Hand-over after the customer visit.

The customer is a consumer floor-care brand that has no factory of its own. It wants a round robot vacuum and mop with a UV lamp, for flats with hard floors, short carpets and pets. Volume is 100,000 a year. It sells in the lower middle of the market, so cost weighs more than refinement.

What they asked for:

- It must pass under sofas: at most 85 mm high, 350 mm across the hard body and 3 kg empty.
- It drives at 0.25 m/s or more, in planned lanes and not at random, and crosses 15 mm door sills.
- Fan suction is 1,500 Pa or more. It sweeps right up to the skirting and wipes a path at least 230 mm wide.
- It holds at least 0.25 L of water and 0.25 L of dust; count 0.35 kg for the full load. It must not drip while parked.
- It is rated 25 W at 14.4 V, runs 75 minutes on hard floor and recharges within 6 hours.
- It uses their present dock: 19 V, 0.6 A, two sprung contacts 75 mm apart, 12 mm above the floor, with infrared beacons. The same adaptor must also plug in directly (5.5 x 2.1 mm barrel).
- The UV lamp shines on the floor and must go dark when the robot is lifted.
- It must not fall down stairs, and it must feel furniture on either side of its nose.
- Owners empty the dust, change the filter and cloth, and clear out tangled hair without tools.
- One run a day for two years. Household safety to IEC 60335-2-2.

The maker moulds and assembles small appliances. It has no brush-tufting machine, and its assembly line is people with power screwdrivers.

The designer's answer:

**What fits under the sofa**

Full, the robot weighs 2.5 + 0.35 = 2.85 kg, or 28 N. Each tyre carries 14 N at most. The 85 mm height decides more than anything else.

A laser turret would map well, but it adds about 20 mm. My tallest stack is already 76 mm: 10 mm of ground clearance, a 2 mm floor, 38 mm of cells, the main board at 58 and the ceiling at 71.7, with glass above. With a turret I would be at 96 mm. So a camera looks up through the top, helped by a gyroscope and an optical floor sensor. It will do worse in the dark, and I accept that.

Running 75 minutes at 25 W takes 31 Wh. Four 18650 cells give 14.4 V x 2.6 Ah = 37 Wh. Laid side by side they would need about 76 mm of depth, but between caster and lamp there are 52 mm. Stacked two by two, they are 75 x 38 x 38 mm and fit.

Dust and water share one unit that slides out at the rear. Two units would need two latches and a double wall; here one 1.3 mm wall divides them. The dust room is about 171 x 36 x 56 mm, or 0.34 L, and 0.32 L less the filter. The tank has about 5,500 mm² of floor and 56 mm of height, so 0.3 L. A gravity drip would wet the floor at the dock, so I buy a peristaltic pump that pinches its tube shut at rest. At 3 ml/min a tank lasts 100 minutes.

**Wheels that reach down**

A motor in line with the axle would reach 12 + 31 = 43 mm inward from the tyre, into the cleaning head. I put the motor crosswise ahead of the tyre and run a flat gear case back along the tyre's outer side. The whole case swings on a 3 mm pin, 53.5 mm from the axle, and lets the tyre drop 26 mm.

The extension spring pulls 42 mm above the pivot. At an estimated 8 N, still to be tested, it gives 8 x 42 / 52.5 = 6.4 N at the tyre. That is less than the tyre's share of the weight, so on flat floor the arm rests on its upper stop and the ride height is fixed.

On carpet I allow a drag of 0.3 x 28 = 8.4 N, which is 0.14 N m a wheel. The drive is rated at 0.15, a thin margin on a guessed drag, which has to be measured. Three spur stages, 12:42, 12:50 and 12:46, give 55.9 to 1. At 90 rpm a 65 mm tyre runs at 0.31 m/s. Lifting 14 N over a 15 mm edge has a lever of 27 mm and takes 0.38 N m; the current limit allows about 0.6. At that limit the last teeth carry 0.6 / 0.0138 = 43 N. Over 5.2 mm of face at module 0.6, with a form factor of 0.3, this is 46 MPa, so the output wheel is glass-filled nylon and that stage is the widest. Its acetal pinion carries the same load, against a yield of about 65 MPa; its fatigue has to be worked out. A 688 ball bearing sits inside the wheel, and the acetal outer case carries the far end of the axle directly.

The side brushes need 0.04 N m at 150 rpm. They use the same pinion and both cluster gears, so those three moulds each serve four drives.

**Roller, air and water**

Suction alone leaves hair in carpet, so a driven roller with three vanes and three rows of bristles works in a 138 x 35 mm mouth. A 2 mm toothed belt (16:44) and a gear pair (14:36) give 7.1 to 1. At 3 A its motor yields about 36 mN m, or 0.22 N m at the roller after losses, against a rated 0.05. The belt lets the motor lie above and ahead of the roller within the height.

The head pivots 30 mm ahead of the roller and rises 4.2 mm there on carpet. Its throat must stay sealed to the dust door while it moves, so a soft lip sweeps a seat curved about that pivot. From the dust room, air passes the filter, a flat duct, the fan and a trough behind the right tyre, and leaves by five slots. The bought fan has a 56 mm impeller at 18,000 rpm. Its tip runs at 53 m/s, and 0.6 x 1.2 x 53² is about 2,000 Pa. Two years of daily runs are some 900 hours, so the fan is brushless.

**Senses and wiring**

The bumper slides 4 mm on two slotted arms. Two sprung levers follow it and unblock light barriers, so the controller can tell left from right. A single switch at the nose would miss hits on the flank. Three infrared sensors look for stairs at the nose and the sides. A switch at each wheel arm cuts the lamp's supply in hardware.

All peaks together draw 7.9 A. The pack gives 8 A, the fuse is 8 A and the battery plug is good for 10. On a nearly flat pack, at 12 V, fan and electronics draw 20 / 12 = 1.7 A instead of 1.4, which makes 8.2: the controller must then lower the roller's limit. Only like loads share a kind of plug. Leads to arms, head and bumper have slack, and forks hold the long ones clear of tyres and springs.

**Making it**

At this volume nearly every own part is injection moulded. Shells are ABS with walls of 1.8 to 2 mm, 1° of draft and 0.7° on deep walls. Gears are acetal or nylon, and tyres are TPE moulded over their hubs. Gaskets and felt are die-cut, contacts and clamps stamped. Motors, fan, pump, camera, lamp and glass are bought.

Without a tufting machine, the roller core is sawn from ABS tube and drilled in a jig: 78 tuft holes, 18 for the vanes' keys and 3 for the drive. That is nearly ten million holes a year, and with 78 tufts to punch in by hand it is the slowest job in the product.

Wheel modules, side drives, head, bumper and water unit are built aside. The chassis takes sensors, caster and lamp, then head, side drives, fan and ducts from above. Wheel modules go in from below and get their springs from above. Bumper, board and water unit follow, then the top shell with eight screws from below. Battery, roller, guard, brushes and cloth come last. There are 102 screws in all, a lot for a hand line. The battery comes out behind two screws, but a wheel module needs the top shell off first, to free its spring.

**Against the brief**

The model that follows lacks the changes that I call for below, above all sloping fronts on the caster's cup and the charging contacts' platform, and a new place for the lamp's switches. All must be made before its release.

- Size and mass: met. 310 mm across, 76.3 mm over the glass, 2.5 kg.
- Speed: met, 0.31 m/s. Planned lanes: to be tested, above all in dim rooms.
- 15 mm sills: missed with a square edge, because the caster's cup is widest 14 mm up and butts against it. Bevelled sills are to be tested: torque suffices, but the belly is 10 mm up and will ride on the sill while the tyres find grip. The cup, and the platform of the charging contacts 12 mm up, need sloping fronts that begin above 15 mm; how steep the tyres can push them up has to be worked out.
- Suction: met at full power by the fan's rating, 2,000 Pa; leaks to be tested. 1,500 Pa takes 15 x 0.75^1.5 = 9.7 W, which leaves the roller too little of the 11 W they share on hard floor, so there the suction will be lower. Unless the customer, still to be asked, agrees to that, fan and roller must draw less.
- Skirting: met. The brushes reach about 17 mm past each side.
- Wiped path: met, 257 mm of pile.
- Water and dust: met in volume, 0.3 and 0.32 L. Level dust covers the inlet at about 0.15 L and reaches the filter at 0.2, so suction beyond that is to be tested, and a higher place for both worked out. No drip when parked: to be tested.
- 25 W and 75 minutes: 90 minutes at 25 W, but that needs fan and roller throttled. With fan 15, roller 10, wheels 6, side brushes 3 and the rest 5 W, full power is about 39 W and 57 minutes. That exceeds the rating; whether 25 W may stand for hard floor alone is a question for the customer. On hard floor the controller holds fan and roller to 25 - 6 - 3 - 5 = 11 W together; how well they clean at that, and whether the charge then lasts 75 minutes, is to be tested.
- Recharge: 2.6 / 0.6 = 4.3 hours plus the taper; to be tested against 6.
- Dock and adaptor: met in voltage (19 V), spacing (74.6 mm, on plates 20 wide) and plug (5.5 x 2.1 mm). The plates lie 11.6 mm up and so press the dock's contacts by only 0.4 mm; that and homing are to be tested, and the stroke they need asked for.
- Lamp dark when lifted: missed early in a lift; further up both switches provide for it, to be tested. Tipped up by its nose, the robot turns on the rear edge of its cloth and the tyres drop, but the arms reach the switches only after 21 mm, with the nose 21 x 309 / 146 = 44 mm up; until then only the stair sensors and the controller can put the lamp out. The switches must act as soon as an arm leaves its upper stop, which also covers a lifted tail or side; their new place has to be worked out. A spot sees the 10 mm window for only 0.03 s a pass, so any claim about germs must be tested too.
- Stairs: to be tested. There is no stair sensor at the rear, so reversing stays short: the controller lets the robot back only over floor it has just crossed forwards. The one exception is the way off the dock, so the manual tells owners to keep the dock well away from stairs.
- Furniture on either side: to be tested.
- Care without tools: met for dust, filter, cloth and the hair on the main brush. Screwed on, the side brushes would need a driver before the hair under them came out, so they snap on to their shafts: two sprung fingers on each core click into a groove round the square. A finger 3 mm wide, 1.25 thick and 7.2 long takes 3 x 2,300 x 0.49 x 0.28 / 7.2³ = 2.5 N to bend clear in ABS, at 1% stretch. With 45° flanks and a friction of 0.2, a brush comes off at 2 x 2.5 x 1.5 = 7.5 N, an easy pull by hand; its hold on carpet has to be tested. Groove and fingers cost two slides in each of their moulds.
- Two years: missed by the battery, the rest to be tested. The five small motors have carbon or metal brushes that wear. Such cells keep about 80% after 500 full cycles, and two years take some 600: 0.8 x 37 = 30 Wh, short of the 31, so the pack needs cells of the same size but higher capacity.
- IEC 60335-2-2: to be tested.
- Volume: the moulds suit it; the roller core needs several drilling jigs.
- Cost: not costed; every part has to be priced before release.

design.py (build123d, millimetres) builds the pieces and their assembly, and ends with product, the parts list, where each made piece names the folder of its shop programs. Its other words: bodies: what moves as one, the first standing still; joins: how the copies of a body hold; joints: a tree, each at 0 in the pose drawn; after: joints that move first; stops: copies that meet at the end of a range; couples: gears, screws, belts and cables; followers: pushed along until they touch; rolls: how it runs on the floor; springs: their two ends; cables: drawn only; order: each copy with the way it comes from, and how far; show: about six seconds of the product at work; along: threaded on before the wire is fixed; bends: pressed aside as the other moves; limbs: a latch, tab or flap that bends as part of its piece; yearly: how many are made in a year; spec: the ratings, loads, sizes and flows of such a product; drives: what moves each axis; tools: tool points with their payload. Part 1 of 4:

FILE: design.py
"""Round robot vacuum and mop with a UV lamp, standing on the floor with its wheels under load.
The nose points to -y. Side L lies at -x and side R at +x, as the belly is marked."""
import math
from functools import cache
from itertools import permutations

from build123d import *


L, R = SIDES = (-1, 1)
WALL, THIN = 2, 1.5  # shells; gear cases and ducts
DRAFT, DEEP = 1, 0.7  # degrees: usual; on deep walls and pilot holes
PLAY, GRIP, LEAD = 0.2, 0.025, 0.3  # running clearance of mouldings; interference on captive pins; lead-in chamfers
CRUSH, KNURL = 0.12, 0.08  # how far a seat's ribs stand into a pressed part; how far a knurl stands out of its pin
SMALL, MEDIUM, LARGE = 2.2, 2.5, 2.9  # thread-forming screws
PILOT, BOSS = 0.79, 2.15  # their hole and boss, in diameters
PCB = 1.6
WHEEL_COIL, LEVER_COIL, LATCH_COIL = (6, 0.6), (4, 0.35), (6, 0.5)  # springs: outside diameter, wire

# Body
BUMPER_R, BODY_R, NOSE_R, TOP = 155, 151.5, 140.5, 76
BELLY, SEAM, ROOF = 10, 30, 71.7  # heights of the underside, the shells' joint and the ceiling
BEVEL_R, BEVEL = 127, 23  # the belly rises outside this radius
RAMP_R, RAMP, RAMP_HALF = 96, 10, 50  # and toward the nose, between the brushes
WING, WING_SLANT = (149.5, 24.3), 31  # corner where the rear shell begins
BAY_X, BAY_Y, LEDGE_X = 93.5, 53.5, (89.3, 92.6)  # bay of the water unit, and the walls on whose tops it slides
WELLS, WELL_D = [(58, -106.5), (61.5, -25)], 10
WING_WELLS, WING_WELL_D, WING_WELL_TOP = [(133, 34), (103, 96)], 9, 58
FLOW, FLOW_D, FLOW_TOP, FLOW_SCREWS = (-109.5, 55.5), 20, 32, [(-2, 6.4), (2, -6.4)]  # floor-tracking sensor
SPEAKER, SPEAKER_D, SPEAKER_Z = (110, 72), 28, 22
PANEL_R, PANEL_T, PANEL_SEAT, PANEL_ROOM, SPRUE_HOLE = 130, 3, 72.9, 1.1, 8  # glass top
BED = (2 * PANEL_R - 4, 2 * PANEL_R - 24, 0.4)  # its ring of foam tape
CAMERA, CAMERA_D, CAMERA_Z, CAMERA_SCREW = (0, -66), 20, 64.7, 13.5
BUTTON, BUTTON_D, BUTTON_Z, BUTTON_SCREW, BUTTON_TRAVEL = (0, -98), 18, 66.7, 14.5, 0.25
SOCKET_X, SOCKET_Y, SWITCH_Z, JACK_Z = -135, 54, 62, 48  # recess for switch and jack
VENT_Y, VENT_Z = (48, 88), [50, 54, 58, 62, 66]  # exhaust slots on side R

FLANK_STEP = 0.6  # ahead of the rear shell the belly steps up beside the wheels
LEAD_FORKS, FORK_Z, LONG_LEAD_D = [(108, -57), (125, 14)], 39, {L: 2.4, R: 2}  # slots that grip the leads along the rim

# Belly fittings
DOOR_X, DOOR_FRONT, DOOR_REAR, DOOR_SCREW, DOOR_TAB = 46.8, -93, -42, (23.3, -85.5), 25
LABEL = (30, -78, -49)  # half width, front, rear
PACK, PACK_X, PACK_Y, PACK_ROOF, PACK_PAD = (75, 38, 38), 5.4, -63.15, 51, (60, 18, 1.5)
PACK_ENDS, PACK_PLUG = (-45, 43.6), (-38.6, -61.5)  # its bay, with room at one end for lead and plug
PLATFORM, PLATFORM_Z = (50.8, -123.3, -98.4), 12
CONTACT, CONTACT_SIZE, CONTACT_T, CONTACT_TAB = (37.3, -110.7), (20, 17), 0.4, (5, 7)
CLIFF_R, CLIFF_AT, CLIFF_SIZE, CLIFF_Z = 139.7, [-77.6, 0, 77.6], (23.6, 6.8), 16
CLIFF_PANES, PANE_W, PANE_T, PANE_SEAT = [(-4.7, 9.6), (5.7, 7.6)], 4.6, 1, 1.3  # middle and length of the lamp's and the receiver's
LAMP_Y, LAMP_WINDOW, LAMP_Z, LAMP_TOP, LAMP_SCREW = -25, (94, 9.6), 17, 22, (43, 10.5)
LAMP_MOUNT_X, MOUNT_LONG, LAMP_LEAD_X, LAMP_LEAD_HOLE, TUBE_D, TUBE_LONG, REFLECTOR_T = 40, 8.7, 44.8, 4.4, 4, 92, 0.5
LAMP_SCREWS = [(side * LAMP_SCREW[0], LAMP_Y + way * LAMP_SCREW[1]) for side in SIDES for way in SIDES]  # the reflector bridges each mount
INVERTER = (14, -10.2)
CASTER, CASTER_WELL, CASTER_ROOF, CASTER_SOCKET = (0, -109.5), 45, 33, 45
CASTER_R, CASTER_WIDE, TRAIL, STEM_D, STEM_FOOT = 12.5, 19, 5.5, 4, 27
THRUST = (9, 4.3, 0.8)  # PTFE washer under the swivel

# Bumper
STRIP_Z, STRIP_T, STRIP_R, STRIP_SCREW_R, STRIP_SCREWS = 20, 3.4, 146, 151, [8.2, 38.8, 65.3, 90.6]
BUMPER_TOP, BUMPER_GAP, BUMP = 72.4, 7, 4  # BUMP: its travel
VISOR_X, VISOR_Z = 126, (47, 61)  # infrared window
IR_Z, IR_SCREW_R, IR_SCREWS, IR_HALF = 47, 148, [-60, -27, 27, 60], 63
DOCK_EYE, DOCK_EYE_SIDE, SHADE, SHADE_PEG = (4.3, -143), 44, (9.2, -150, -140.4, 9.6), (9.6, -146)  # dock receivers; shade: half width, front, rear, height
KEEPER, KEEPER_Z, SKID_Y = (52, -123.5), 31, -8.5
LEVER, LEVER_Z, LEVER_T, LEVER_TIP, LEVER_FLAG = (72, -111.5), 38, 4, 43.5, (36.5, -118.5)
LEVER_PEG, LEVER_POST, LEVER_SPRING_Z = (47, -116.5), (47, -92), 45
LEAF_Y, LEAF_TOP, LEAF_SCREW, LEAF_T, LEAF_H, LEAF_ROOT, LEAF_ANGLE = -136, 44, (0, -128), 0.3, 6, 9, 18

# Main board
BOARD_Z, BOARD_X, BOARD_FRONT, BOARD_REAR, BOARD_SCREWS = 58, 52, -126, -42, [(17, -110), (30, -62)]
SERIES = {"ZH": (1.5, 1.5, 6, 3.7, 1), "PH": (2, 1.95, 7.6, 4.8, 2), "XH": (2.5, 2.45, 11.5, 6.1, 3)}  # JST side entry: pitch, end wall, depth, height, amperes
VH = (3.96, 8.5, 11.8, 9.4, 10.5, 16.5)  # JST B3P-VH: pitch, width, length and height; width and height with its plug
PLUG_KINDS = {"Two-way plug": ("PH", 2), "Three-way plug": ("PH", 3), "Four-way plug": ("PH", 4), "Five-way plug": ("PH", 5), "Six-way plug": ("PH", 6),
              "Seven-way plug": ("PH", 7), "Eight-way plug": ("PH", 8), "Nine-way plug": ("PH", 9), "Roller plug": ("XH", 2), "Switch plug": ("XH", 3),
              "Speaker plug": ("ZH", 2), "Pump plug": ("ZH", 3), "Lamp plug": ("ZH", 4)}
SOCKETS = {  # name: kind, x, y on the edge, direction of the mouth. Only like loads share a kind; the battery's hangs under the board, in its bay
    "left wheel": ("Eight-way plug", -BOARD_X, -60, 180), "right wheel": ("Eight-way plug", BOARD_X, -60, 0),
    "left brush": ("Two-way plug", -BOARD_X, -73.5, 180), "right brush": ("Two-way plug", BOARD_X, -73.5, 0),
    "left cliff": ("Four-way plug", -BOARD_X, -82.5, 180), "right cliff": ("Four-way plug", BOARD_X, -82.5, 0),
    "flow": ("Six-way plug", -BOARD_X, -95.5, 180), "speaker": ("Speaker plug", BOARD_X, -92.5, 0),
    "pump": ("Pump plug", -46, BOARD_REAR, 90), "switch": ("Switch plug", -35.5, BOARD_REAR, 90), "jack": ("Three-way plug", -25.3, BOARD_REAR, 90),
    "roller": ("Roller plug", -11, BOARD_REAR, 90), "lamp": ("Lamp plug", -1, BOARD_REAR, 90), "fan": ("Five-way plug", 43.5, BOARD_REAR, 90),
    "contacts": ("Three-way plug", -24, BOARD_FRONT, 270), "nose cliff": ("Four-way plug", -13.5, BOARD_FRONT, 270),
    "bumper": ("Nine-way plug", 3, BOARD_FRONT, 270), "top": ("Seven-way plug", 22, BOARD_FRONT, 270)}

# Spur gears: module, teeth of pinion and wheel
SHIFT, ADDENDUM, BACKLASH, FACE = 0.25, 0.9, 0.05, 4
FIRST, SECOND, WHEEL_STAGE, BRUSH_STAGE, ROLLER_STAGE = (0.5, 12, 42), (0.5, 12, 50), (0.6, 12, 46), (0.6, 12, 38), (0.6, 14, 36)
LAST_FACE, SECOND_FACE = 5.2, 2.8
CASE_T, CASE_SEAM, PLANE_A, FIRST_HUB, PIN_D = 12, 8, 1.8, 3, 2
PLANE_B = PLANE_A + LAST_FACE + 0.3
GEAR_TOP = PLANE_B + SECOND_FACE

# Drive wheels
TYRE_D, TYRE_W, TRACK, BLOCKS, BLOCK_H, RIM_D = 65, 16, 202, 22, 2, 56
AXLE, PIVOT, DROP, CASE_X = (8.5, 32.5), (-44, 22), 28, 110  # y, z
WELL_X, WELL_REAR = (91.7, 111), 43.6  # the axle swings back by 1 as it drops
PIVOT_SLEEVE, PIVOT_D, PIVOT_LONG = 20, 3, 40  # the arm bears on its pin either side of the tyre
TRAIN_RISE, MOTOR_END_R, AXLE_END_R, LEG_R = 17, 13.9, 16, 5
CASE_LUMPS, LUMP_D = [(21, -15), (37.5, -15.6), (37.5, 15.6), (9, 14.3)], 5.4  # along and across the train
SPRING_EYE, SPRING_POST, SPRING_LUG_T = (-44, 64), (117, 37), 3
PLATE_SCREWS = [(74, -21), (86, -52), (119.5, -58), (127, -31)]
DROP_SWITCH = (100.5, -33.4, 19.7)
WHEEL_MOTOR = dict(d=24.4, long=30.8, shaft=2, out=6, rear=7, boss=(6.4, 1.5), screw=(2, 8.5), tab=3.2)  # 370 can

# Side brushes
BRUSH, BRUSH_TURN, BRUSH_R, ARM_R, HUB_D = (96, -80), {L: 286, R: 7}, 77, 28.5, 20
DISH_Z, DISH_R, DISH_MOUTH, HUB_BULGE = 19, 12, 33, 19.5
ARM_Z, ARM_DROOP, ARM_W, ARM_T = 8.1, 8, 5.6, 3.4
HUB_CORE_D, HUB_KEY = 10.4, (15, 1.4)  # rigid core under the soft arms, and its notched flange
BOX_Z, BOX_FOLD, BOX_SCREWS, BOX_EARS = 22, (163, 187, 298), [(-42.5, -3.5), (3, 14.6)], [(15, 11), (-43.5, 11), (-6.5, -20.5)]
BRUSH_MOTOR = dict(d=32, long=19.5, shaft=2, out=10, rear=0, boss=(6.4, 1.4), screw=(2, 8.5))  # 500 can

# Cleaning head
ROLLER, ROLLER_R, VANE_R, CORE_D, CORE_BORE, CORE_HALF, SWEEP, ROLLER_TURN = (24, 19), 19, 16.2, 18, 10, 64.8, 60, -125
TUFT_HOLE, TUFT_TIP, TUFT_PITCH, VANE_KEYS, KEY_D = 2.8, 4.5, 4.7, [11, 33, 55], 2.5
PLUG_PEG = (2, 4, 7)
ROLLER_X, GUARD_MID, GUARD_HALF = 1.7, 4.2, 81.2  # both lie off centre, away from the drive
HEAD_PIVOT, SINK, FLOAT, HEAD_ARM, TRUNNION_D, CLAMP, HEAD_STOP = (-6, 19), 1.5, 8, 45, 5, (54.5, -14), -50
CHAMBER_R, HEAD_WALL, HEAD_LEFT, HEAD_RIGHT, HEAD_FOOT = 20.5, 1.8, -71.5, 84.8, 9
THROAT_X, THROAT_TOP, THROAT_END, SEAT_R = 24.5, 38, 48, 60.3  # its lip sweeps a seat curved about the pivot
DRIVE_X, DRIVE_R, DRIVE_RISE, DRIVE_SCREWS = -88, 13.5, 123, [(21, 52), (36.5, 31.5), (-1.5, 20)]
MOTOR_SEAT, BEARING_X, GEAR_X, BELT_X, HEX = -69.3, -70.5, -76, -81.5, 6.5
BELT_PITCH, BELT_W, BELT_TEETH, PULLEYS = 2, 4, 55, (16, 44)  # GT2
ROLLER_MOTOR = dict(d=27.7, long=37.8, shaft=2.3, out=17, rear=0, boss=(10, 2), screw=(2.5, 8))  # 385 can
GUARD_X, GUARD_Y, GUARD_Z, MOUTH_X, MOUTH_Y = (GUARD_MID - GUARD_HALF, GUARD_MID + GUARD_HALF), (-0.2, 52), 3, 69, (6.3, 41)
RAIL_Z, RAIL_TOP, GUARD_SCREWS, GUARD_SCREW_Y, LATCH_X, HOOK_X = 3.6, 6.8, [-61, -20.3, 20.3, 61], 46, 38.5, 25
WIRE_X, WIRE_Y, WIRE_Z, WIRE_D, WIRE_BEND, WIRE_HIGH = 23, (3.8, 42.5), 1.8, 1, 1.2, 4.7

# Fan and duct
FAN, FAN_Z, FAN_TOP, IMPELLER_D, EYE_D, FAN_FOOT = (22, -6), 47, 59, 56, 28, 37
FAN_EARS, DUCT_EARS = [(-39, -5), (39, -4), (-25, -31.5)], [(32, -150), (32, -90), (32, -30)]
FAN_OUTLET, FAN_WALL = (42, 14, 35.5), 1.2  # its end and sides, from the fan's axis
EXHAUST_TOP, EXHAUST_SCREWS = 71.3, [(104, 51), (128, 51)]
DUCT_Z, DUCT_TOP, DUCT_DROP, DUCT_X, DUCT_Y = 60, 69.7, 49.5, (-34, 60), (36, 52.5)

# Water unit
BIN_X, BIN_FRONT, BIN_TOP, JAMB_X, SILL_Y, DOOR_Y = 92.9, 54, 68.5, 79, 59.7, 55.5
KEEL_X, GRIP_Z = 89.2, 40  # half width below its shoulders; edge of the apron over the finger pocket
ROD, ROD_D, ROD_LONG, KNUCKLE_X, KNUCKLE_W = (57, 14.5), 2.5, 177, 53.5, 13
INLET, FILTER = (21, 26.5, 36.5), (61, 44.5, 62, 11)  # half width, bottom, top; depth
DIVIDER_Y, PUMP_WALL, PUMP, DRIP, DRIP_HOLES, FILLER, FILLER_D = 98, -57, (-67, 112), (-81, 108), [-60, 0, 60], (45, 120), 14
LATCH, LATCH_SIZE, LATCH_TOP, LATCH_SEAT, LATCH_TRAVEL = (0, 140.5), (36, 10.6), 75.5, 54, 4.5
THUMB_W = 24  # notch through which the thumb follows the latch out
POGO = (-84, 24.5)  # x, z of the pump's contacts
MOP_R, MOP_Y, MOP_CORNER, MOP_Z, MOP_SCREWS = 154, 69.6, 8, 3.5, [(70, 80), (35, 128)]
BINDING_W, PILE_ROW, PILE_WAVE, HOOK_TAPES = 3, 2.7, 0.2, [(-84, 92), (0, 92), (84, 92), (0, 139)]


# ---------------------------------------------------------------- sketches and features
def sin(a):
    return math.sin(math.radians(a))


def cos(a):
    return math.cos(math.radians(a))


def tan(a):
    return math.tan(math.radians(a))


def polar(r, a, about=(0, 0)):
    return about[0] + r * cos(a), about[1] + r * sin(a)


def rim(r, a):
    """The point at radius r, a degrees round from the nose toward side R."""
    return polar(r, a - 90)


def moved(points, by, turn=0):
    return [(by[0] + x * cos(turn) - y * sin(turn), by[1] + x * sin(turn) + y * cos(turn)) for x, y in points]


def both(*points):
    return [(side * x, y) for side in SIDES for x, y in points]


def heading(a, b):
    return math.degrees(math.atan2(b[1] - a[1], b[0] - a[0]))


def disc(d, *at):
    with BuildSketch() as sketch:
        with Locations(*(at or [(0, 0)])):
            Circle(d / 2)
    return sketch.sketch


def oblong(w, h, *at, r=0):
    with BuildSketch() as sketch:
        with Locations(*(at or [(0, 0)])):
            RectangleRounded(w, h, r) if r else Rectangle(w, h)
    return sketch.sketch


def rect(x0, x1, y0, y1, r=0):
    return oblong(abs(x1 - x0), abs(y1 - y0), ((x0 + x1) / 2, (y0 + y1) / 2), r=r)


def poly(*corners):
    """A polygon; a third number rounds that corner."""
    with BuildSketch() as sketch:
        Polygon(*[c[:2] for c in corners], align=None)
        for x, y, r in (c for c in corners if len(c) > 2):
            fillet(sketch.vertices().sort_by_distance((x, y, 0))[0], r)
    return sketch.sketch


def hexagon(flats):
    return poly(*[polar(flats / 2 / cos(30), 60 * k) for k in range(6)])


def knurl(d):
    return poly(*[polar(d / 2 + KNURL * (-1) ** k, 15 * k) for k in range(24)])


def hull(*circles):
    """The outline of a band drawn tight round circles (x, y, r)."""
    runs = []
    for a, b in permutations(circles, 2):
        out = heading(a, b) - math.degrees(math.acos((a[2] - b[2]) / math.dist(a[:2], b[:2])))
        if all((c[0] - a[0]) * cos(out) + (c[1] - a[1]) * sin(out) + c[2] < a[2] + 1e-6 for c in circles):
            runs.append((out % 360, a, b))
    runs.sort()
    with BuildSketch() as sketch:
        with BuildLine():
            for (out, a, b), (onward, _, _) in zip(runs, runs[1:] + runs[:1]):
                Line(polar(a[2], out, a), polar(b[2], out, b))
                CenterArc(b[:2], b[2], out, (onward - out) % 360)
        make_face()
    return sketch.sketch


def grown(outline, by):
    with BuildSketch() as sketch:
        add(outline)
        offset(amount=by, kind=Kind.INTERSECTION)
    return sketch.sketch


def pair(outline):
    """An outline on side R and its mirror image."""
    with BuildSketch() as sketch:
        add(outline)
        mirror(about=Plane.YZ)
    return sketch.sketch


ACROSS = Plane.YZ  # sketch in (y, z), build along x
ALONG = Plane((0, 0, 0), x_dir=(-1, 0, 0), z_dir=(0, 1, 0))  # sketch in (-x, z), build along y


def prism(outline, start, end, draft=DRAFT, on=Plane.XY):
    """The outline holds at start and narrows toward end by the draft."""
    solids, neutral = [], Plane((0, 0, start), z_dir=(0, 0, end - start))
    for face in outline.faces():
        solid = Solid.extrude(face.moved(Pos(0, 0, start)), (0, 0, end - start))
        if draft:
            solid = solid.draft([f for f in solid.faces() if abs(f.normal_at().Z) < 0.5], neutral, draft)
        solids.append(solid.moved(on.location))
    return Part(Compound(solids).wrapped)


def spun(profile, at=(0, 0), sweep=360, on=Plane.XY):
    """A profile (r, z) revolved about an upright axis; a part turn is centred on the nose."""
    solid = Solid.revolve(poly(*profile).face().moved(Plane.XZ.location), sweep, Axis.Z)
    return solid.moved(on.location * Pos(*at) * Rot(0, 0, -90 - sweep / 2 if sweep < 360 else 73))


def pad(*args, **words):
    add(prism(*args, **words))


def pocket(*args, **words):
    add(prism(*args, **words), mode=Mode.SUBTRACT)


def posts(d, at, root, tip, on=Plane.XY):
    """Round bosses, d across at the tip."""
    pad(disc(d, *at), tip, root, -DEEP, on)


def holes(d, at, mouth, end, draft=DEEP, lead=LEAD, on=Plane.XY):
    """Cored holes with a lead-in at the mouth."""
    way, r = math.copysign(1, end - mouth), d / 2
    profile = [(0, mouth), (r + lead, mouth), (r, mouth + way * lead), (r - abs(end - mouth) * tan(draft), end), (0, end)]
    add([spun(profile, place, on=on) for place in at], mode=Mode.SUBTRACT)


def press_seat(d, at, mouth, floor, on=Plane.XY):
    """The seat of a bearing or bush: a long lead-in, then six crush ribs down to a shoulder."""
    r, grip = d / 2, floor + math.copysign(2.8, mouth - floor)
    add(spun([(0, mouth), (r + LEAD, mouth), (r - CRUSH - 0.02, grip), (0, grip)], at, on=on), mode=Mode.SUBTRACT)
    ribs = disc(1.6, *[polar(r + 0.8 - CRUSH, 60 * k + 30, at) for k in range(6)])
    add(prism(disc(d + 0.1, at), floor, mouth, -DEEP, on) - prism(ribs, floor, mouth, 0, on), mode=Mode.SUBTRACT)


def screw_posts(screw, at, root, tip, deep, on=Plane.XY):
    posts(BOSS * screw, at, root, tip, on)
    holes(PILOT * screw, at, tip, tip + math.copysign(deep, root - tip), on=on)


def mirrored(part):
    with BuildPart() as other:
        add(part.mirror(Plane.YZ))
    return other.part


# ---------------------------------------------------------------- gearing
def teeth(stage, wheel):
    """Involute outline of a stage's pinion or wheel, with a tooth on +x."""
    module, count, shift = stage[0], stage[1 + wheel], -SHIFT if wheel else SHIFT
    pitch = module * count / 2
    base, tip, root = pitch * cos(20), pitch + module * (ADDENDUM + shift), pitch - module * (1.2 - shift)
    involute = lambda a: math.tan(a) - a
    thick = module * (math.pi / 2 + 2 * shift * tan(20)) - BACKLASH
    half = lambda r: math.degrees(thick / (2 * pitch) + involute(math.radians(20)) - involute(math.acos(min(base / r, 1))))
    radii = [max(base, root), (max(base, root) + tip) / 2, tip]
    edges = []
    for middle in (360 * k / count for k in range(count)):
        up, down = ([polar(r, middle + way * half(r)) for r in radii] for way in (-1, 1))
        feet = [polar(root, middle + a) for a in (-half(root), half(root), 360 / count - half(root))]
        edges += [Edge.make_three_point_arc(*up), Edge.make_line(up[2], down[2]), Edge.make_three_point_arc(*down[::-1]), Edge.make_line(*feet[1:])]
        if root < base:
            edges += [Edge.make_line(feet[0], up[0]), Edge.make_line(down[0], feet[1])]
    return Sketch([Face(Wire(edges))])


def centres(stage):
    return stage[0] * (stage[1] + stage[2]) / 2


def train(stages, start, directions):
    """Shaft centres from the output back to the motor."""
    points = [start]
    for stage, direction in zip(stages, directions):
        points.append(polar(centres(stage), direction, points[-1]))
    return points


def phases(stages, points, turn):
    """The angle at which each shaft's teeth fall into mesh, from the output's."""
    turns = [turn]
    for (_, pinion, wheel), a, b in zip(stages, points, points[1:]):
        turns.append(heading(a, b) + 180 + 180 / pinion + (heading(a, b) - turns[-1]) * wheel / pinion)
    return turns


WHEEL_STAGES, BRUSH_STAGES = (WHEEL_STAGE, SECOND, FIRST), (BRUSH_STAGE, SECOND, FIRST)
WHEEL_SHAFTS = train(WHEEL_STAGES, (AXLE[0] - PIVOT[0], AXLE[1] - PIVOT[1]), [180 - TRAIN_RISE] * 3)  # about the arm's pivot
BRUSH_SHAFTS = train(BRUSH_STAGES, (0, 0), BOX_FOLD)  # about the brush
LUMPS = moved(CASE_LUMPS, WHEEL_SHAFTS[3], -TRAIN_RISE)
MOTOR_SCREWS = [polar(way * WHEEL_MOTOR["screw"][1], 90 - TRAIN_RISE, WHEEL_SHAFTS[3]) for way in SIDES]
BRUSH_MOTOR_TURN = heading(BRUSH_SHAFTS[3], BRUSH_SHAFTS[1]) + 90
BRUSH_MOTOR_SCREWS = [polar(way * BRUSH_MOTOR["screw"][1], BRUSH_MOTOR_TURN, BRUSH_SHAFTS[3]) for way in SIDES]
HOOD_Z = PIVOT[1] + LUMPS[2][1] + LUMP_D / 2  # the arm's upper stop
PULLEY_R = [n * BELT_PITCH / (2 * math.pi) for n in PULLEYS]
BELT_FREE = (BELT_TEETH - sum(PULLEYS) / 2) * BELT_PITCH
BELT_SPAN = (BELT_FREE + math.sqrt(BELT_FREE ** 2 - 8 * (PULLEY_R[1] - PULLEY_R[0]) ** 2)) / 4
LAYSHAFT = polar(centres(ROLLER_STAGE), DRIVE_RISE, ROLLER)
ROLLER_MOTOR_AT = polar(BELT_SPAN, DRIVE_RISE, LAYSHAFT)
ROLLER_MOTOR_SCREWS = [polar(way * ROLLER_MOTOR["screw"][1], DRIVE_RISE + 90, ROLLER_MOTOR_AT) for way in SIDES]
HEAD_RAISED = polar(ROLLER[0] - HEAD_PIVOT[0], FLOAT, HEAD_PIVOT)
EXHAUST_Z = HEAD_RAISED[1] + CHAMBER_R + HEAD_WALL  # the exhaust duct's floor is one of the head's upper stops
LAYSHAFT_TURN = phases([ROLLER_STAGE], [ROLLER, LAYSHAFT], ROLLER_TURN)[1]


# ---------------------------------------------------------------- chassis
DISH_SLOPE = (DISH_Z - BELLY) / (DISH_MOUTH - DISH_R)
PLATE_SEATS = [BELLY + 2.5 + max(0, (math.hypot(*p) - BEVEL_R) * tan(BEVEL), (DISH_MOUTH - math.dist(p, BRUSH)) * DISH_SLOPE) for p in PLATE_SCREWS]
DOOR_SEAT = BELLY + 2.4
CUP_D, CUP_FLOOR = 8.4, 1.6  # the cup that sinks a cover's screw
REST_Z, REST_Y = 17, (40, 46)  # lugs on which the head hangs off the floor
REST_TOP = REST_Z - (REST_Y[1] - HEAD_PIVOT[0]) * sin(SINK)
RIB_TOP, RIBS = 27, [(WELLS[0], LEVER), (WELLS[0], KEEPER), (WELLS[0], LEVER_POST), (LEVER_POST, (40, -83)), ((44, -69), (52.5, -69)), (WING_WELLS[0], SPRING_POST),
                     (WING_WELLS[0], (145.5, 37.2)), (WING_WELLS[1], (91.5, 96)), (WING_WELLS[1], (109.8, 102.3)), ((91.5, 49), (141.8, 49))]
SPRING_TOP = SPRING_EYE[1] + WHEEL_COIL[0] / 2 + 0.1
CLAMP_Z = HEAD_PIVOT[1] + TRUNNION_D / 2 + PLAY
CONTACT_SLOTS = both(*[(CONTACT[0] + way * (CONTACT_SIZE[0] - CONTACT_T) / 2, CONTACT[1]) for way in SIDES])


@cache
def underside(lift=0):
    """All that lies below the belly, raised by lift: the flat, its bevel, the nose ramp, the brush dishes and the contacts' platform."""
    z = BELLY + lift
    with BuildPart() as below:
        add(spun([(0, 0), (0, z), (BEVEL_R, z), (170, z + (170 - BEVEL_R) * tan(BEVEL)), (170, 0)]))
        add(spun([(RAMP_R - 10, 1), (RAMP_R - 10, z - 10 * tan(RAMP)), (160, z + (160 - RAMP_R) * tan(RAMP)), (160, 1)], sweep=2 * RAMP_HALF + lift))
        add([spun([(0, 2), (0, DISH_Z + lift), (DISH_R, DISH_Z + lift), (DISH_MOUTH + 6, z - 6 * DISH_SLOPE), (DISH_MOUTH + 6, 2)], at) for at in both(BRUSH)])
        platform = lambda by: rect(-PLATFORM[0] - by, PLATFORM[0] + by, PLATFORM[1] - by, PLATFORM[2] + by, 2.5 + by / 2)
        pocket(platform(-lift), PLATFORM_Z + lift, SEAM, -3)
        pad(platform(lift), PLATFORM_Z + lift, 3, -3)
    return below.part


def behind(shift=0):
    """The field behind the slanted joint between bumper and rear shell."""
    y = lambda x: WING[1] + shift + (x - WING[0]) * tan(WING_SLANT)
    return poly((-170, y(170)), (-120, y(120)), (120, y(120)), (170, y(170)), (170, 170), (-170, 170))


def chassis_plan(inset=0):
    wings = disc(2 * (BODY_R - inset)) & behind(inset / cos(WING_SLANT))
    return disc(2 * (NOSE_R - inset)) + disc(2 * (HUB_BULGE - inset), *both(BRUSH)) + wings


def at_cliffs(w, h, r):
    return Sketch([(Pos(*rim(CLIFF_R, a)) * Rot(0, 0, a) * oblong(w, h, r=r)).face() for a in CLIFF_AT])


def wheel_opening():
    return poly((71, -47), (78, -47), (78, -49), (94, -49), (94, -51), (126.8, -51), (126.8, -37), (124.2, -37), (124.2, -25.5), (127.2, -25.5),
                (127.2, 26.2, 3), (WELL_X[1], 26.2), (WELL_X[1], WELL_REAR, 1.5), (WELL_X[0], WELL_REAR, 1.5), (WELL_X[0], -22.8), (78, -22.8), (78, -25.5), (71, -25.5))


def plate_outline():
    return poly((69, -14.3, 8), (91.5, -14.3), (91.5, -25.7), (131.9, -25.7), (128.2, -43.5), (141, -46.5), (135, -65), (116.5, -65, 2), (115, -57, 2), (69, -57, 8))


def door_outline():
    return (rect(-DOOR_X, DOOR_X, DOOR_FRONT, DOOR_REAR, 2) & disc(2 * RAMP_R + 0.4)) - disc(CASTER_WELL + 1, CASTER)


def bay_outline(by=0):
    return oblong(PACK_ENDS[1] - PACK_ENDS[0] + 2 * by, PACK[1] + 1.2 + 2 * by, (sum(PACK_ENDS) / 2, PACK_Y), r=1.5 + by)


def door_tab_windows():
    return prism(pair(rect(DOOR_TAB - 5.3, DOOR_TAB + 5.3, DOOR_REAR - 3.5, DOOR_REAR + PLAY)), BELLY - 1, BELLY + 4.3)


def wheel_wells():
    return prism(pair(wheel_opening()), BELLY - 2, HOOD_Z, DEEP)


def head_opening():
    """The way through the floor for the head, which runs on into the bay of the water unit."""
    plan = rect(GUARD_X[0] - 0.8, GUARD_X[1] + 0.8, GUARD_Y[0] - 1, BAY_Y + 2) + rect(DRIVE_X - 0.6, 0, ROLLER[0] - 12.6, ROLLER[0] + 12.6, 1.5) + rect(-LEDGE_X[0], LEDGE_X[0], BAY_Y, 160)
    return prism(plan, BELLY - 2, SEAM + 1, -DEEP)


def cliff_pockets(end):
    return prism(at_cliffs(CLIFF_SIZE[0] + PLAY, CLIFF_SIZE[1] + PLAY, 1.3), CLIFF_Z, end, -DRAFT)


def speaker_holes():
    return prism(disc(2, *moved([(4 * i, 4 * j) for i in range(-2, 3) for j in (0, 1)], SPEAKER)), BELLY - 2, SPEAKER_Z, -DRAFT)


def make_chassis():
    foot = BELLY - 2
    with BuildPart() as chassis:
        pad(chassis_plan(), SEAM, foot - 1)
        add(prism(chassis_plan(WALL), SEAM, foot) - underside(WALL), mode=Mode.SUBTRACT)
        # rebates for the battery door and the wheel plates
        pad(rect(-DOOR_X - 2.2, DOOR_X + 2.2, DOOR_FRONT - 2.2, DOOR_REAR + 2.2, 4), foot, BELLY + 2 * WALL)
        add(prism(pair(grown(plate_outline(), 2.2) & disc(2 * NOSE_R - 2.4)), foot, SEAM, 0) & underside(2 * WALL))
        # battery bay, caster tower and screw wells
        pad(bay_outline(WALL), foot, PACK_ROOF + WALL, DEEP)
        pad(disc(CASTER_WELL + 2 * WALL, CASTER), foot, CASTER_ROOF + WALL)
        posts(STEM_D + 5, [CASTER], CASTER_ROOF, CASTER_SOCKET)
        pad(disc(WELL_D + 2 * WALL, *both(*WELLS)), foot, SEAM, DEEP)
        posts(9.6, both(*WELLS), SEAM, SEAM + 2)
        pad(disc(WING_WELL_D + 2 * WALL, *both(*WING_WELLS)), foot, WING_WELL_TOP, DEEP)
        pad(disc(FLOW_D + 2 * WALL, FLOW), foot, FLOW_TOP)
        pad(rect(FLOW[0] - 3, FLOW[0] + 7.5, WELL_REAR + 1, FLOW[1] - 7), foot, FLOW_TOP - 0.5)  # webs that tie neighbouring walls together
        pad(rect(-8, 8, CASTER[1] + 21, PACK_Y - 20), foot, CASTER_ROOF + WALL - 0.5)
        pad(oblong(4.2, 4.6, moved(FAN_EARS, (FAN[0], FAN[1] - 3.4))[2]), foot, FAN_FOOT - 0.5, DEEP)
        # wheel wells: a low wall round the motor, a high one round the tyre, and the hood that stops the arm
        well = grown(wheel_opening(), WALL)
        pad(pair(well), foot, 24, DEEP)
        pad(pair(well & rect(80, 140, -10, 50)), foot, EXHAUST_Z, DEEP)
        pad(pair(well & rect(WELL_X[1] + 0.3, 140, 1, 28.2)), foot, HOOD_Z + WALL, DEEP)
        (x, y), out, rear = SPRING_POST, WELL_X[1], WELL_REAR  # the high wall steps out to take in the spring's post
        pad(pair(poly((out, 27), (x + 1.1, 27), (x + 1.1, y + 1.3), (out + 1.8, rear + WALL), (out - 4, rear + WALL))), foot, EXHAUST_Z, DEEP)
        pocket(pair(poly((out - 2, 28.3), (x - 1.3, 28.3), (x - 1.3, y + 0.3), (out + 1.6, rear - 1.4), (out - 4, rear - 1.4))), BELLY + WALL, EXHAUST_Z + 1, -DEEP)
        for side in SIDES:  # forks that hold the long leads clear of tyre and spring
            (x, y), (hood_x, hood_y), lead = *LEAD_FORKS, LONG_LEAD_D[side]
            pad(rect(side * (x - 0.6), side * (x + 0.6), y - 3.4, y + 4.6), FORK_Z + 7, foot, -DEEP)
            pocket(oblong(6, LONG_LEAD_D[L], (side * x, y)), FORK_Z, FORK_Z + 8, -DEEP)
            pad(oblong(1.5, 4, *[(side * hood_x + way * (lead + 1.5) / 2, hood_y) for way in SIDES]), HOOD_Z + WALL, HOOD_Z + WALL + 6, DEEP)
        screw_posts(MEDIUM, EXHAUST_SCREWS, foot, EXHAUST_Z, 9)
        screw_posts(MEDIUM, both(SPRING_POST), foot, SPRING_TOP, 9)
        pad(pair(Pos(*WING_WELLS[0]) * Rot(0, 0, 231) * rect(5, 10.5, -1.6, 1.6)), foot, HOOD_Z + WALL - 0.5, DEEP)
        for place, seat in zip(PLATE_SCREWS, PLATE_SEATS):
            pad(disc(CUP_D + 3.4, *both(place)) & disc(2 * NOSE_R - 3), foot, seat + 2 * CUP_FLOOR)
            posts(BOSS * MEDIUM, both(place), seat, seat + 10.4)
        posts(CUP_D + 3.4, both(DOOR_SCREW), foot, DOOR_SEAT + 2 * CUP_FLOOR)
        posts(BOSS * MEDIUM + 0.4, both(DOOR_SCREW), DOOR_SEAT, DOOR_SEAT + 9)
        for a, b in RIBS:
            pad(pair(Pos(*a) * Rot(0, 0, heading(a, b)) * rect(0, math.dist(a, b), -0.55, 0.55)), RIB_TOP, foot, -DEEP)
        # walls of the rear bay and of the head's opening
        pad(pair(rect(LEDGE_X[0] - 0.8, LEDGE_X[1], WELL_REAR + 1, 125) & disc(2 * BODY_R - 2)), foot, SEAM)
        pad(rect(1 - LEDGE_X[1], GUARD_X[0] - 1, BAY_Y - WALL, BAY_Y + 1) + rect(GUARD_X[1] + 1, LEDGE_X[1] - 1, BAY_Y - WALL, BAY_Y + 1), foot, SEAM)
        pad(rect(GUARD_X[0] + 8, 90.5, GUARD_Y[0] - 3, GUARD_Y[0]), foot, BELLY + 5)
        # saddles and rests of the floating head
        pad(pair(rect(HEAD_ARM + 2, HEAD_ARM + 6.5, HEAD_PIVOT[0] - 4.4, HEAD_PIVOT[0] + 4.4)), foot, CLAMP_Z)
        screw_posts(MEDIUM, both(CLAMP), foot, CLAMP_Z, 8)
        pocket(hull((*HEAD_PIVOT, TRUNNION_D / 2 + 0.1), (HEAD_PIVOT[0], HEAD_PIVOT[1] + 5, TRUNNION_D / 2 + 0.3)), -HEAD_ARM - 7, HEAD_ARM + 7, 0, ACROSS)
        pad(rect(GUARD_X[0] - 4, GUARD_X[0] - 1, *REST_Y) + rect(GUARD_X[1] + 1, 90.5, *REST_Y), foot, REST_TOP)
        # lamp trough, speaker seat and the posts of fan, side drives, bumper and board
        pad(oblong(LAMP_WINDOW[0] + 7.2, LAMP_WINDOW[1] + 7.2, (0, LAMP_Y), r=2), foot, LAMP_TOP)
        pocket(oblong(LAMP_WINDOW[0] + 3.9, LAMP_WINDOW[1] + 3.9, (0, LAMP_Y)), LAMP_TOP, BELLY + WALL)
        screw_posts(SMALL, LAMP_SCREWS, foot, LAMP_TOP, 8)
        pad(disc(SPEAKER_D + 3.6, SPEAKER), foot, SPEAKER_Z + 2.5)
        holes(SPEAKER_D + 0.4, [SPEAKER], SPEAKER_Z + 2.5, SPEAKER_Z)
        add(prism(disc(SPEAKER_D - 3, SPEAKER), SPEAKER_Z, foot) - underside(WALL), mode=Mode.SUBTRACT)
        screw_posts(MEDIUM, moved(FAN_EARS, FAN), foot, FAN_FOOT, 12)
        screw_posts(MEDIUM, both(*moved(BOX_EARS, BRUSH)), foot, BOX_Z + CASE_T - THIN, 9)
        for place, shoulder, high in ((KEEPER, KEEPER_Z, WALL), (LEVER, LEVER_Z, LEVER_T)):
            posts(7, both(place), foot, shoulder)
            screw_posts(MEDIUM, both(place), shoulder, shoulder + high + PLAY, 13)
        posts(3.4, both(LEVER_POST), foot, LEVER_SPRING_Z + 4)
        screw_posts(MEDIUM, [LEAF_SCREW], CASTER_ROOF + 1, LEAF_TOP - LEAF_T, 8.4)
        screw_posts(MEDIUM, both(BOARD_SCREWS[0]), CASTER_ROOF + 1, BOARD_Z, 12)
        screw_posts(MEDIUM, both(BOARD_SCREWS[1]), PACK_ROOF + 1, BOARD_Z, 5.8)
        cliffs = at_cliffs(CLIFF_SIZE[0] + 3.2, CLIFF_SIZE[1] + 3.2, 2.6)
        add(prism(cliffs, SEAM, foot, -DEEP) & prism(disc(2 * NOSE_R - WALL), SEAM, foot))
        pad(pair(poly((12.6, -138.8), (12.6, -143), (17, -140.6), (23, -138), (22, -137))), SEAM, foot)  # fairings beside the nose sensor
        add(underside(), mode=Mode.SUBTRACT)
        add(prism(pair(rect(126, 145, -26.5, 30)) - behind(-0.3), foot, SEAM) & underside(FLANK_STEP), mode=Mode.SUBTRACT)
        # cliff sensor pockets
        pad(cliffs, SEAM, CLIFF_Z)
        add([cliff_pockets(SEAM), cliff_pockets(foot)], mode=Mode.SUBTRACT)
        # what opens to the belly
        add(wheel_wells(), mode=Mode.SUBTRACT)
        add(prism(pair(grown(plate_outline(), PLAY)), foot, SEAM, 0) & underside(WALL + 0.1), mode=Mode.SUBTRACT)
        pocket(grown(door_outline(), PLAY), foot, BELLY + WALL)
        for place, seat in zip([*PLATE_SCREWS, DOOR_SCREW], [*PLATE_SEATS, DOOR_SEAT]):
            pocket(disc(CUP_D + 0.7, *both(place)), foot, seat + CUP_FLOOR)
            holes(PILOT * MEDIUM, both(place), seat + CUP_FLOOR, seat + 9)
        pocket(bay_outline(), foot, PACK_ROOF, DEEP)
        pad(rect(PACK_ENDS[0] - 1, PACK_X - PACK[0] / 2 - 0.3, PACK_Y + 11, PACK_Y + 12.8), PACK_ROOF, BELLY + 6, 0.5)  # locates the pack
        pocket(oblong(VH[4] + 0.8, VH[2] + 1, PACK_PLUG, r=0.5), PACK_ROOF, PACK_ROOF + WALL)
        add(door_tab_windows(), mode=Mode.SUBTRACT)
        pocket(pair(rect(DOOR_TAB - 5, DOOR_TAB + 5, DOOR_REAR - 0.2, DOOR_REAR + 3.5)), BELLY + WALL, PACK_ROOF + 3, -DEEP)
        pocket(disc(CASTER_WELL, CASTER), foot, CASTER_ROOF)
        holes(STEM_D + 0.5, [CASTER], CASTER_SOCKET, CASTER_ROOF)
        pocket(disc(WELL_D, *both(*WELLS)), foot, SEAM - WALL, DEEP)
        holes(6.5, both(*WELLS), SEAM + 2, SEAM)
        pocket(disc(LARGE + 0.4, *both(*WELLS)), SEAM - WALL, SEAM)
        pocket(disc(WING_WELL_D, *both(*WING_WELLS)), foot, WING_WELL_TOP - WALL, DEEP)
        pocket(disc(LARGE + 0.4, *both(*WING_WELLS)), WING_WELL_TOP - WALL, WING_WELL_TOP)
        pocket(disc(FLOW_D, FLOW), foot, FLOW_TOP - WALL)
        pocket(disc(7.4, FLOW) + disc(SMALL + 0.3, *moved(FLOW_SCREWS, FLOW)), FLOW_TOP - WALL, FLOW_TOP)
        pocket(oblong(LAMP_WINDOW[0] + 0.6, LAMP_WINDOW[1] + 0.6, (0, LAMP_Y), r=0.8), BELLY, BELLY + WALL, -DRAFT)
        pocket(disc(11.8, *both(BRUSH)), DISH_Z, DISH_Z + WALL, -DRAFT)
        pocket(oblong(1, CONTACT_TAB[0] + PLAY, *CONTACT_SLOTS), PLATFORM_Z, PLATFORM_Z + WALL, 0)
        add([speaker_holes(), head_opening()], mode=Mode.SUBTRACT)
        pocket(rect(POGO[0] - 3.1, POGO[0] + 3.1, BAY_Y - 3, BAY_Y), POGO[1] - 5, SEAM + 1, -DRAFT)
    return chassis.part


def make_battery_door():
    with BuildPart() as door:
        pad(door_outline(), BELLY + WALL, BELLY)
        pocket(rect(-LABEL[0], LABEL[0], *LABEL[1:], 2), BELLY, BELLY + 0.3)  # recess for the rating label
        pad(disc(CUP_D, *both(DOOR_SCREW)) - disc(CASTER_WELL + 1.2, CASTER), BELLY + WALL, DOOR_SEAT + CUP_FLOOR)
        pocket(disc(6.2, *both(DOOR_SCREW)), BELLY, DOOR_SEAT)
        pocket(disc(MEDIUM + 0.3, *both(DOOR_SCREW)), DOOR_SEAT, DOOR_SEAT + CUP_FLOOR)
        pad(pair(rect(DOOR_TAB - 4.7, DOOR_TAB + 4.7, DOOR_REAR - 3, DOOR_REAR + 2.5, 1)), BELLY + WALL, BELLY + WALL + THIN)  # tabs over the floor
    return door.part


def make_battery():
    with BuildPart() as pack:  # four 18650 cells in a sleeve
        pad(oblong(*PACK[1:], r=9.5), -PACK[0] / 2, PACK[0] / 2, 0, ACROSS)
        chamfer(pack.faces().filter_by(Axis.X).edges(), 1)
    return pack.part


def make_pack_pad():
    with BuildPart() as foam:
        pad(oblong(*PACK_PAD[:2], r=2), 0, PACK_PAD[2], 0)
    return foam.part


def contact_plate():
    return oblong(*CONTACT_SIZE, r=1.5) - oblong(2.6, CONTACT_TAB[0] + 1.2, *both((CONTACT_SIZE[0] / 2, 0)))  # bend reliefs


def make_contact(clinched=True):
    w, (wide, high), t, top = CONTACT_SIZE[0], CONTACT_TAB, CONTACT_T, WALL + 0.05
    with BuildPart() as contact:
        pad(contact_plate(), -t, 0, 0)
        tip = w / 2 - 2 * t - (high - top + t - 1.5 * t * math.pi / 2)
        end = [(w / 2, top + t, 2 * t), (tip, top + t), (tip, top), (w / 2 - t, top, t)] if clinched else [(w / 2, high), (w / 2 - t, high)]
        tab = poly((w / 2 - 2, -t), (w / 2, -t, 2 * t), *end, (w / 2 - t, 0, t), (w / 2 - 2, 0))
        pad(pair(tab), -wide / 2, wide / 2, 0, ALONG)  # solder tabs, bent over inside the chassis
    return contact.part


def make_cliff_holder():
    """Black, so that the receiver sees the lamp only by way of the floor."""
    (w, h), high = CLIFF_SIZE, SEAM - CLIFF_Z
    with BuildPart() as holder:
        pad(oblong(w, h, r=1.2), 0, high, -DRAFT)
        pad(oblong(w + 3, h + 3, r=2.5), high, high + 1.2)
        for middle, long in CLIFF_PANES:  # one cell for the lamp, one for its receiver, each behind a pane of its own
            pocket(oblong(long, h - 2.2, (middle, 0), r=0.5), PANE_SEAT + 1, high + 1.2, -DRAFT)
            pocket(oblong(long - 1.4, PANE_W - 1.3, (middle, 0), r=0.4), PANE_SEAT, PANE_SEAT + 1, -DRAFT)
            pocket(oblong(long + 0.1, PANE_W + 0.1, (middle, 0), r=0.5), PANE_SEAT, 0, -DRAFT)
    return holder.part


def make_cliff_window(long=CLIFF_PANES[0][1]):
    with BuildPart() as pane:
        pad(oblong(long, PANE_W, r=0.5), 0, PANE_T, 0)
    return pane.part


def make_receiver_window():
    return make_cliff_window(CLIFF_PANES[1][1])


def make_cliff_board():
    with BuildPart() as board:
        pad(oblong(CLIFF_SIZE[0] + 3, CLIFF_SIZE[1] + 3, r=2), 0, 1, 0)
    return board.part


def make_lamp_window():
    (w, h), pitch = LAMP_WINDOW, 4.8
    with BuildPart() as window:
        pad(oblong(w, h, r=0.6), 0, WALL, 0)
        pad(oblong(w + 3, h + 3), WALL, WALL + 1, 0)
        for turn in (45, -45):  # diamond pattern
            with Locations(*[Pos(pitch * (k + 0.5), 0, 0) * Rot(0, 0, turn) for k in range(-10, 10)]):
                Box(h + 6, 0.5, 0.6, mode=Mode.SUBTRACT)
    return window.part


def make_lamp_tube():
    with BuildPart() as tube:
        Cylinder(TUBE_D / 2, TUBE_LONG)
        fillet(tube.edges().filter_by(GeomType.CIRCLE), 1)
    return tube.part


def make_lamp_mount():
    with BuildPart() as mount:
        pad(rect(-6.2, 6.2, BELLY + WALL + 1 - LAMP_Z, LAMP_TOP + 0.15 - LAMP_Z, 1), 0, MOUNT_LONG, 0)
        holes(TUBE_D - 0.3, [(0, 0)], 0, MOUNT_LONG, 0)
        pocket(rect(-1, 1, 0, 6), MOUNT_LONG, 3.5, 0)  # way for the lamp's lead
    return mount.part


REFLECTOR_W, REFLECTOR_LEG, REFLECTOR_BEND, REFLECTOR_HALF = 2.6, 4.5, 50, 38


def reflector_plate():
    reach, screws = LAMP_SCREW[1] + 3, moved(LAMP_SCREWS, (0, -LAMP_Y))
    ends = pair(rect(LAMP_MOUNT_X - 0.5, LAMP_MOUNT_X + MOUNT_LONG + 0.5, -reach, reach, 1.5))
    return oblong(2 * LAMP_MOUNT_X + 2, 2 * REFLECTOR_W - 1) + ends - disc(SMALL + 0.4, *screws) - disc(LAMP_LEAD_HOLE, *both((LAMP_LEAD_X, 0)))


def make_reflector():
    t = REFLECTOR_T
    with BuildPart() as reflector:
        pad(reflector_plate() + oblong(2 * REFLECTOR_HALF, 2 * REFLECTOR_W), 0, t, 0)
        pad(pair(bent_leg((REFLECTOR_W, 0), t, 2 * t, REFLECTOR_BEND, REFLECTOR_LEG)), -REFLECTOR_HALF, REFLECTOR_HALF, 0, ACROSS)
    return reflector.part


def bent_leg(start, t, radius, angle, long):
    """Section of a strip that leaves start along +x, bends down and runs on."""
    centre = (start[0], start[1] - radius)
    inner, outer = (polar(r, 90 - angle, centre) for r in (radius, radius + t))
    with BuildSketch() as leg:
        with BuildLine():
            CenterArc(centre, radius, 90, -angle)
            Polyline(inner, polar(long, -angle, inner), polar(long, -angle, outer), outer)
            CenterArc(centre, radius + t, 90, -angle)
            Line(start, (start[0], start[1] + t))
        make_face()
    return leg.sketch


def make_inverter():
    with BuildPart() as inverter:
        pad(oblong(46, 11, r=1), 0, 3, 0)
        pad(oblong(20, 10, (10, 0), r=1) + oblong(5, 7, (-12, 0), (-4, 0)), 3, 9, 0)
    return inverter.part


def make_flow_sensor():
    with BuildPart() as sensor:
        pad(oblong(16, 18, r=2), 0, 6, 0)
        pad(disc(7), 0, -4, 0)
        holes(4.5, [(0, 0)], -4, -3.4)
        pocket(disc(PILOT * SMALL, *FLOW_SCREWS), 0, 5.5, 0)
    return sensor.part


def make_speaker():
    r = SPEAKER_D / 2
    with BuildPart() as speaker:
        add(spun([(0, 1.6), (5, 1.8), (r - 2, 0.6), (r - 2, 0), (r, 0), (r, 1.6), (11, 3.2), (6.75, 3.2), (6.75, 5), (0, 5)]))
    return speaker.part


# ---------------------------------------------------------------- caster
CASTER_AXLE, CUP_WIDEST, DOWEL_R, STEM_HEAD, STEM_LONG = (2.5, 36), 14, 9.8, (7, 1.6), CASTER_SOCKET + PLAY - STEM_FOOT


def caster_dome(inset):
    rings = [(5 + inset, 15.5, -5), (9 + inset / 2, 19.2, -2.1), (CUP_WIDEST, 21.5, 0)]  # z, radius, y
    return Solid.make_loft([Wire.make_circle(r - inset, Plane((0, y, z))) for z, r, y in rings])


def make_caster_cup():
    slot = lambda by: (disc(2 * (CASTER_R + 1 + by), (0, -TRAIL)) & oblong(CASTER_WIDE + 1.2 + 2 * by, 60))
    with BuildPart() as cup:
        add(caster_dome(0))
        pad(disc(43), CUP_WIDEST, 22)
        hollow = prism(disc(43 - 2 * WALL), CUP_WIDEST, 23, -DRAFT) + caster_dome(WALL)  # cored from above
        add(hollow - prism(oblong(50, 7.4, (0, -TRAIL)), 5, CASTER_R + 3.8), mode=Mode.SUBTRACT)
        pad(slot(1.6), 6.9, STEM_FOOT + 0.6)
        posts(STEM_D + 4.4, [(0, 0)], STEM_FOOT, CASTER_ROOF - THRUST[2])
        pocket(slot(0), 4, STEM_FOOT - 1.2)
        pocket(oblong(31, 4.4, (0, -TRAIL)), 4, CASTER_R + 2.2)
        holes(STEM_D - 0.05, [(0, 0)], CASTER_ROOF - THRUST[2], STEM_FOOT, 0)
        pocket(disc(CASTER_AXLE[0] - 0.05, (-TRAIL, CASTER_R)), -25, 25, 0, ACROSS)
    return cup.part

def make_caster_roller():
    """One of the two shells that are welded into the roller."""
    half = CASTER_WIDE / 2
    with BuildPart() as roller:
        Sphere(CASTER_R)
        add(prism(disc(30), 0, half, 0), mode=Mode.INTERSECT)
        add(Solid.make_sphere(CASTER_R - WALL) & prism(disc(30), 0, half - WALL, 0), mode=Mode.SUBTRACT)
        posts(6, [(0, 0)], half - WALL, 0)
        holes(CASTER_AXLE[0] + PLAY + 0.2, [(0, 0)], 0, half)
        add(prism(disc(3.6, (0, DOWEL_R), (0, -DOWEL_R)), 0, half, -DEEP) & Solid.make_sphere(CASTER_R - 0.5))  # a peg and its hole locate the two
        pad(disc(1.4, (0, DOWEL_R)), 0, -1.5, 3)
        holes(1.55, [(0, -DOWEL_R)], 0, 2, lead=0.1)
    return roller.part


def make_caster_stem():
    r, head, top = STEM_D / 2, STEM_HEAD[0] / 2, STEM_LONG + STEM_HEAD[1]
    with BuildPart() as stem:
        add(spun([(0, 0), (r - LEAD, 0), (r, LEAD), (r, STEM_LONG, 0.2), (head, STEM_LONG, 0.3), (head, top, 0.5), (0, top)]))
    return stem.part


# ---------------------------------------------------------------- bumper
BUMPER_FOOT = STRIP_Z + STRIP_T


def bumper_r(z, inset=0):
    return BUMPER_R - inset - (BUMPER_TOP - z) * tan(DEEP)


def bumper_band(outside, inside, z0=BUMPER_FOOT, z1=BUMPER_TOP):
    return spun([(bumper_r(z0, inside), z0), (bumper_r(z0, outside), z0), (bumper_r(z1, outside), z1), (bumper_r(z1, inside), z1)], sweep=210)


def visor_field(by=0):
    return rect(-VISOR_X - by, VISOR_X + by, VISOR_Z[0] - by, VISOR_Z[1] + by, 4 + by)


def make_bumper():
    with BuildPart() as bumper:
        add(bumper_band(0, WALL))
        pocket(behind(-BUMPER_GAP), BUMPER_FOOT, TOP, -DEEP)
        pocket(visor_field(), -160, -60, 0, ALONG)
        places = both(*[rim(STRIP_SCREW_R, a) for a in STRIP_SCREWS])
        pad(disc(BOSS * SMALL + 0.4, *places), BUMPER_FOOT, BUMPER_FOOT + 6.5)
        holes(PILOT * SMALL, places, BUMPER_FOOT, BUMPER_FOOT + 6.5)
        # posts of the infrared board and the two slotted arms
        screw_posts(SMALL, [rim(IR_SCREW_R, a) for a in IR_SCREWS], BUMPER_FOOT, IR_Z, 9)
        pad(Sketch([(Rot(0, 0, a) * rect(-1, 1, -153.4, -IR_SCREW_R - 1.6)).face() for a in IR_SCREWS]), BUMPER_FOOT, VISOR_Z[0] - 3, DEEP)
        x, y = KEEPER
        arm = (rect(x - 5, x + 5, -150, y) + disc(10, KEEPER)) & disc(2 * bumper_r(KEEPER_Z, 1))
        slot = hull((x, y, BOSS * MEDIUM / 2 + 0.05), (x, y - BUMP, BOSS * MEDIUM / 2 + 0.05)) + rect(x - 2.9, x + 2.9, y - BUMP - 1, y + 1)
        pad(pair(arm - slot), KEEPER_Z, KEEPER_Z + WALL)
        cheeks = oblong(1.5, 28, (x - 5.45, y - 13.5), (x + 5.45, y - 13.5)) & disc(2 * bumper_r(KEEPER_Z, 1))  # make each arm a channel
        pad(pair(cheeks), KEEPER_Z, LEVER_Z - 1)
        pad(pair((arm + cheeks) - disc(2 * bumper_r(KEEPER_Z, 3))), KEEPER_Z, BUMPER_FOOT)
        # each end rides on the chassis's rim by a skid, and a rib runs under the top shell
        skid, z = rect(NOSE_R - 5, BUMPER_R - 1.3, SKID_Y - 3.5, SKID_Y + 3.5), SEAM + 0.1
        pad(pair(skid), z, z + WALL)
        pad(pair(skid - disc(2 * bumper_r(z, 3))), z, BUMPER_FOOT)
        pad(pair(rect(BODY_R - 4.5, BUMPER_R - 1.3, SKID_Y - 1.1, SKID_Y + 1.1)), z + WALL, BUMPER_TOP, DEEP)
    return bumper.part


def make_visor():
    with BuildPart() as visor:
        low, high = VISOR_Z[0] + 0.15, VISOR_Z[1] - 0.15
        pane = spun([(bumper_r(low, WALL), low), (bumper_r(low), low + 0.1), (bumper_r(high), high - 0.1), (bumper_r(high, WALL), high)], sweep=210)
        add(pane & prism(visor_field(-0.1), -160, -60, 0, ALONG) & prism(oblong(2 * VISOR_X - 0.3, 200), -85, -160, 1.5, ALONG))
        add(bumper_band(WALL, WALL + 1.2) & prism(visor_field(2.5) & rect(-160, 160, VISOR_Z[0] + 0.15, TOP), -160, -60, 0, ALONG))
    return visor.part


def make_strip_r():
    cliffs = [Pos(*rim(CLIFF_R, a)) * Rot(0, 0, a) * outline for a, outline in
              ((0, poly((-22, 0), (22, 0), (15.5, -10.8, 3), (-15.5, -10.8, 3))), (CLIFF_AT[2], poly((-24, 0), (20, 0), (14, -9.8, 3), (-18, -9.8, 3))))]
    plan = (disc(2 * bumper_r(BUMPER_FOOT)) & rect(0.15, 160, -160, 60)) - disc(2 * STRIP_R) - behind(-BUMPER_GAP) - disc(2 * HUB_BULGE + 12, BRUSH) - cliffs
    places = [rim(STRIP_SCREW_R, a) for a in STRIP_SCREWS]
    with BuildPart() as strip:
        pad(plan, BUMPER_FOOT, STRIP_Z, 2)
        pocket(disc(4.8, *places), STRIP_Z, STRIP_Z + 2)
        pocket(disc(SMALL + 0.3, *places), STRIP_Z + 2, BUMPER_FOOT)
    return strip.part


def make_strip_l():
    return mirrored(make_strip_r())


IR_BOARD_R, IR_LEAD = (139.5, 151.2), 13


def make_ir_board():
    with BuildPart() as board:
        add(spun([(IR_BOARD_R[0], 0), (IR_BOARD_R[1], 0), (IR_BOARD_R[1], PCB), (IR_BOARD_R[0], PCB)], sweep=2 * IR_HALF))
        pocket(disc(2.4, *[rim(IR_SCREW_R, a) for a in IR_SCREWS]) + disc(1.7, *both(SHADE_PEG)), 0, PCB, 0)
    return board.part


def make_shade():
    """Stands over the two nose receivers: its middle wall hides the dock from one of them unless the robot faces it."""
    half, front, rear, high = SHADE
    with BuildPart() as shade:
        pad(rect(-half, half, front, rear), 0, high)
        pad(disc(3, *both(SHADE_PEG)), 0, high)
        pocket(pair(rect(0.55, half - 1.3, front - 1, rear + 1)), 0, high - 1.2)
        pad(disc(1.6, *both(SHADE_PEG)), 0, -PCB)
    return shade.part


def make_lever_r():
    tip, flag, peg = moved([rim(bumper_r(BUMPER_FOOT, WALL) - 2.5, LEVER_TIP), LEVER_FLAG, LEVER_PEG], (-LEVER[0], -LEVER[1]))
    with BuildPart() as lever:
        pad(disc(9) + hull((0, 0, 2), (*tip, 2.5)) + hull((0, 0, 2), (*flag, 2.6)), 0, LEVER_T)
        holes(BOSS * MEDIUM + 0.35, [(0, 0)], 0, LEVER_T)
        pad(oblong(1.8, 4, flag), LEVER_T, BOARD_Z - LEVER_Z - 4.5)
        posts(3, [peg], LEVER_T, LEVER_SPRING_Z - LEVER_Z + 4)
    return lever.part


def make_lever_l():
    return mirrored(make_lever_r())


LEAF_BEND, LEAF_TAB, LEAF_NECK, LEAF_HOLE = 1.8, 8, 0.7, LEAF_SCREW[1] - LEAF_Y
LEAF_KNEE = (LEAF_ROOT + LEAF_BEND * sin(LEAF_ANGLE), LEAF_Y - LEAF_BEND * (1 - cos(LEAF_ANGLE)))
LEAF_ALONG = LEAF_KNEE[0] * cos(LEAF_ANGLE) - LEAF_KNEE[1] * sin(LEAF_ANGLE)
LEAF_LONG = math.sqrt(LEAF_ALONG ** 2 + bumper_r(LEAF_TOP - 8, WALL) ** 2 - math.hypot(*LEAF_KNEE) ** 2) - LEAF_ALONG  # its tips lie on the bumper
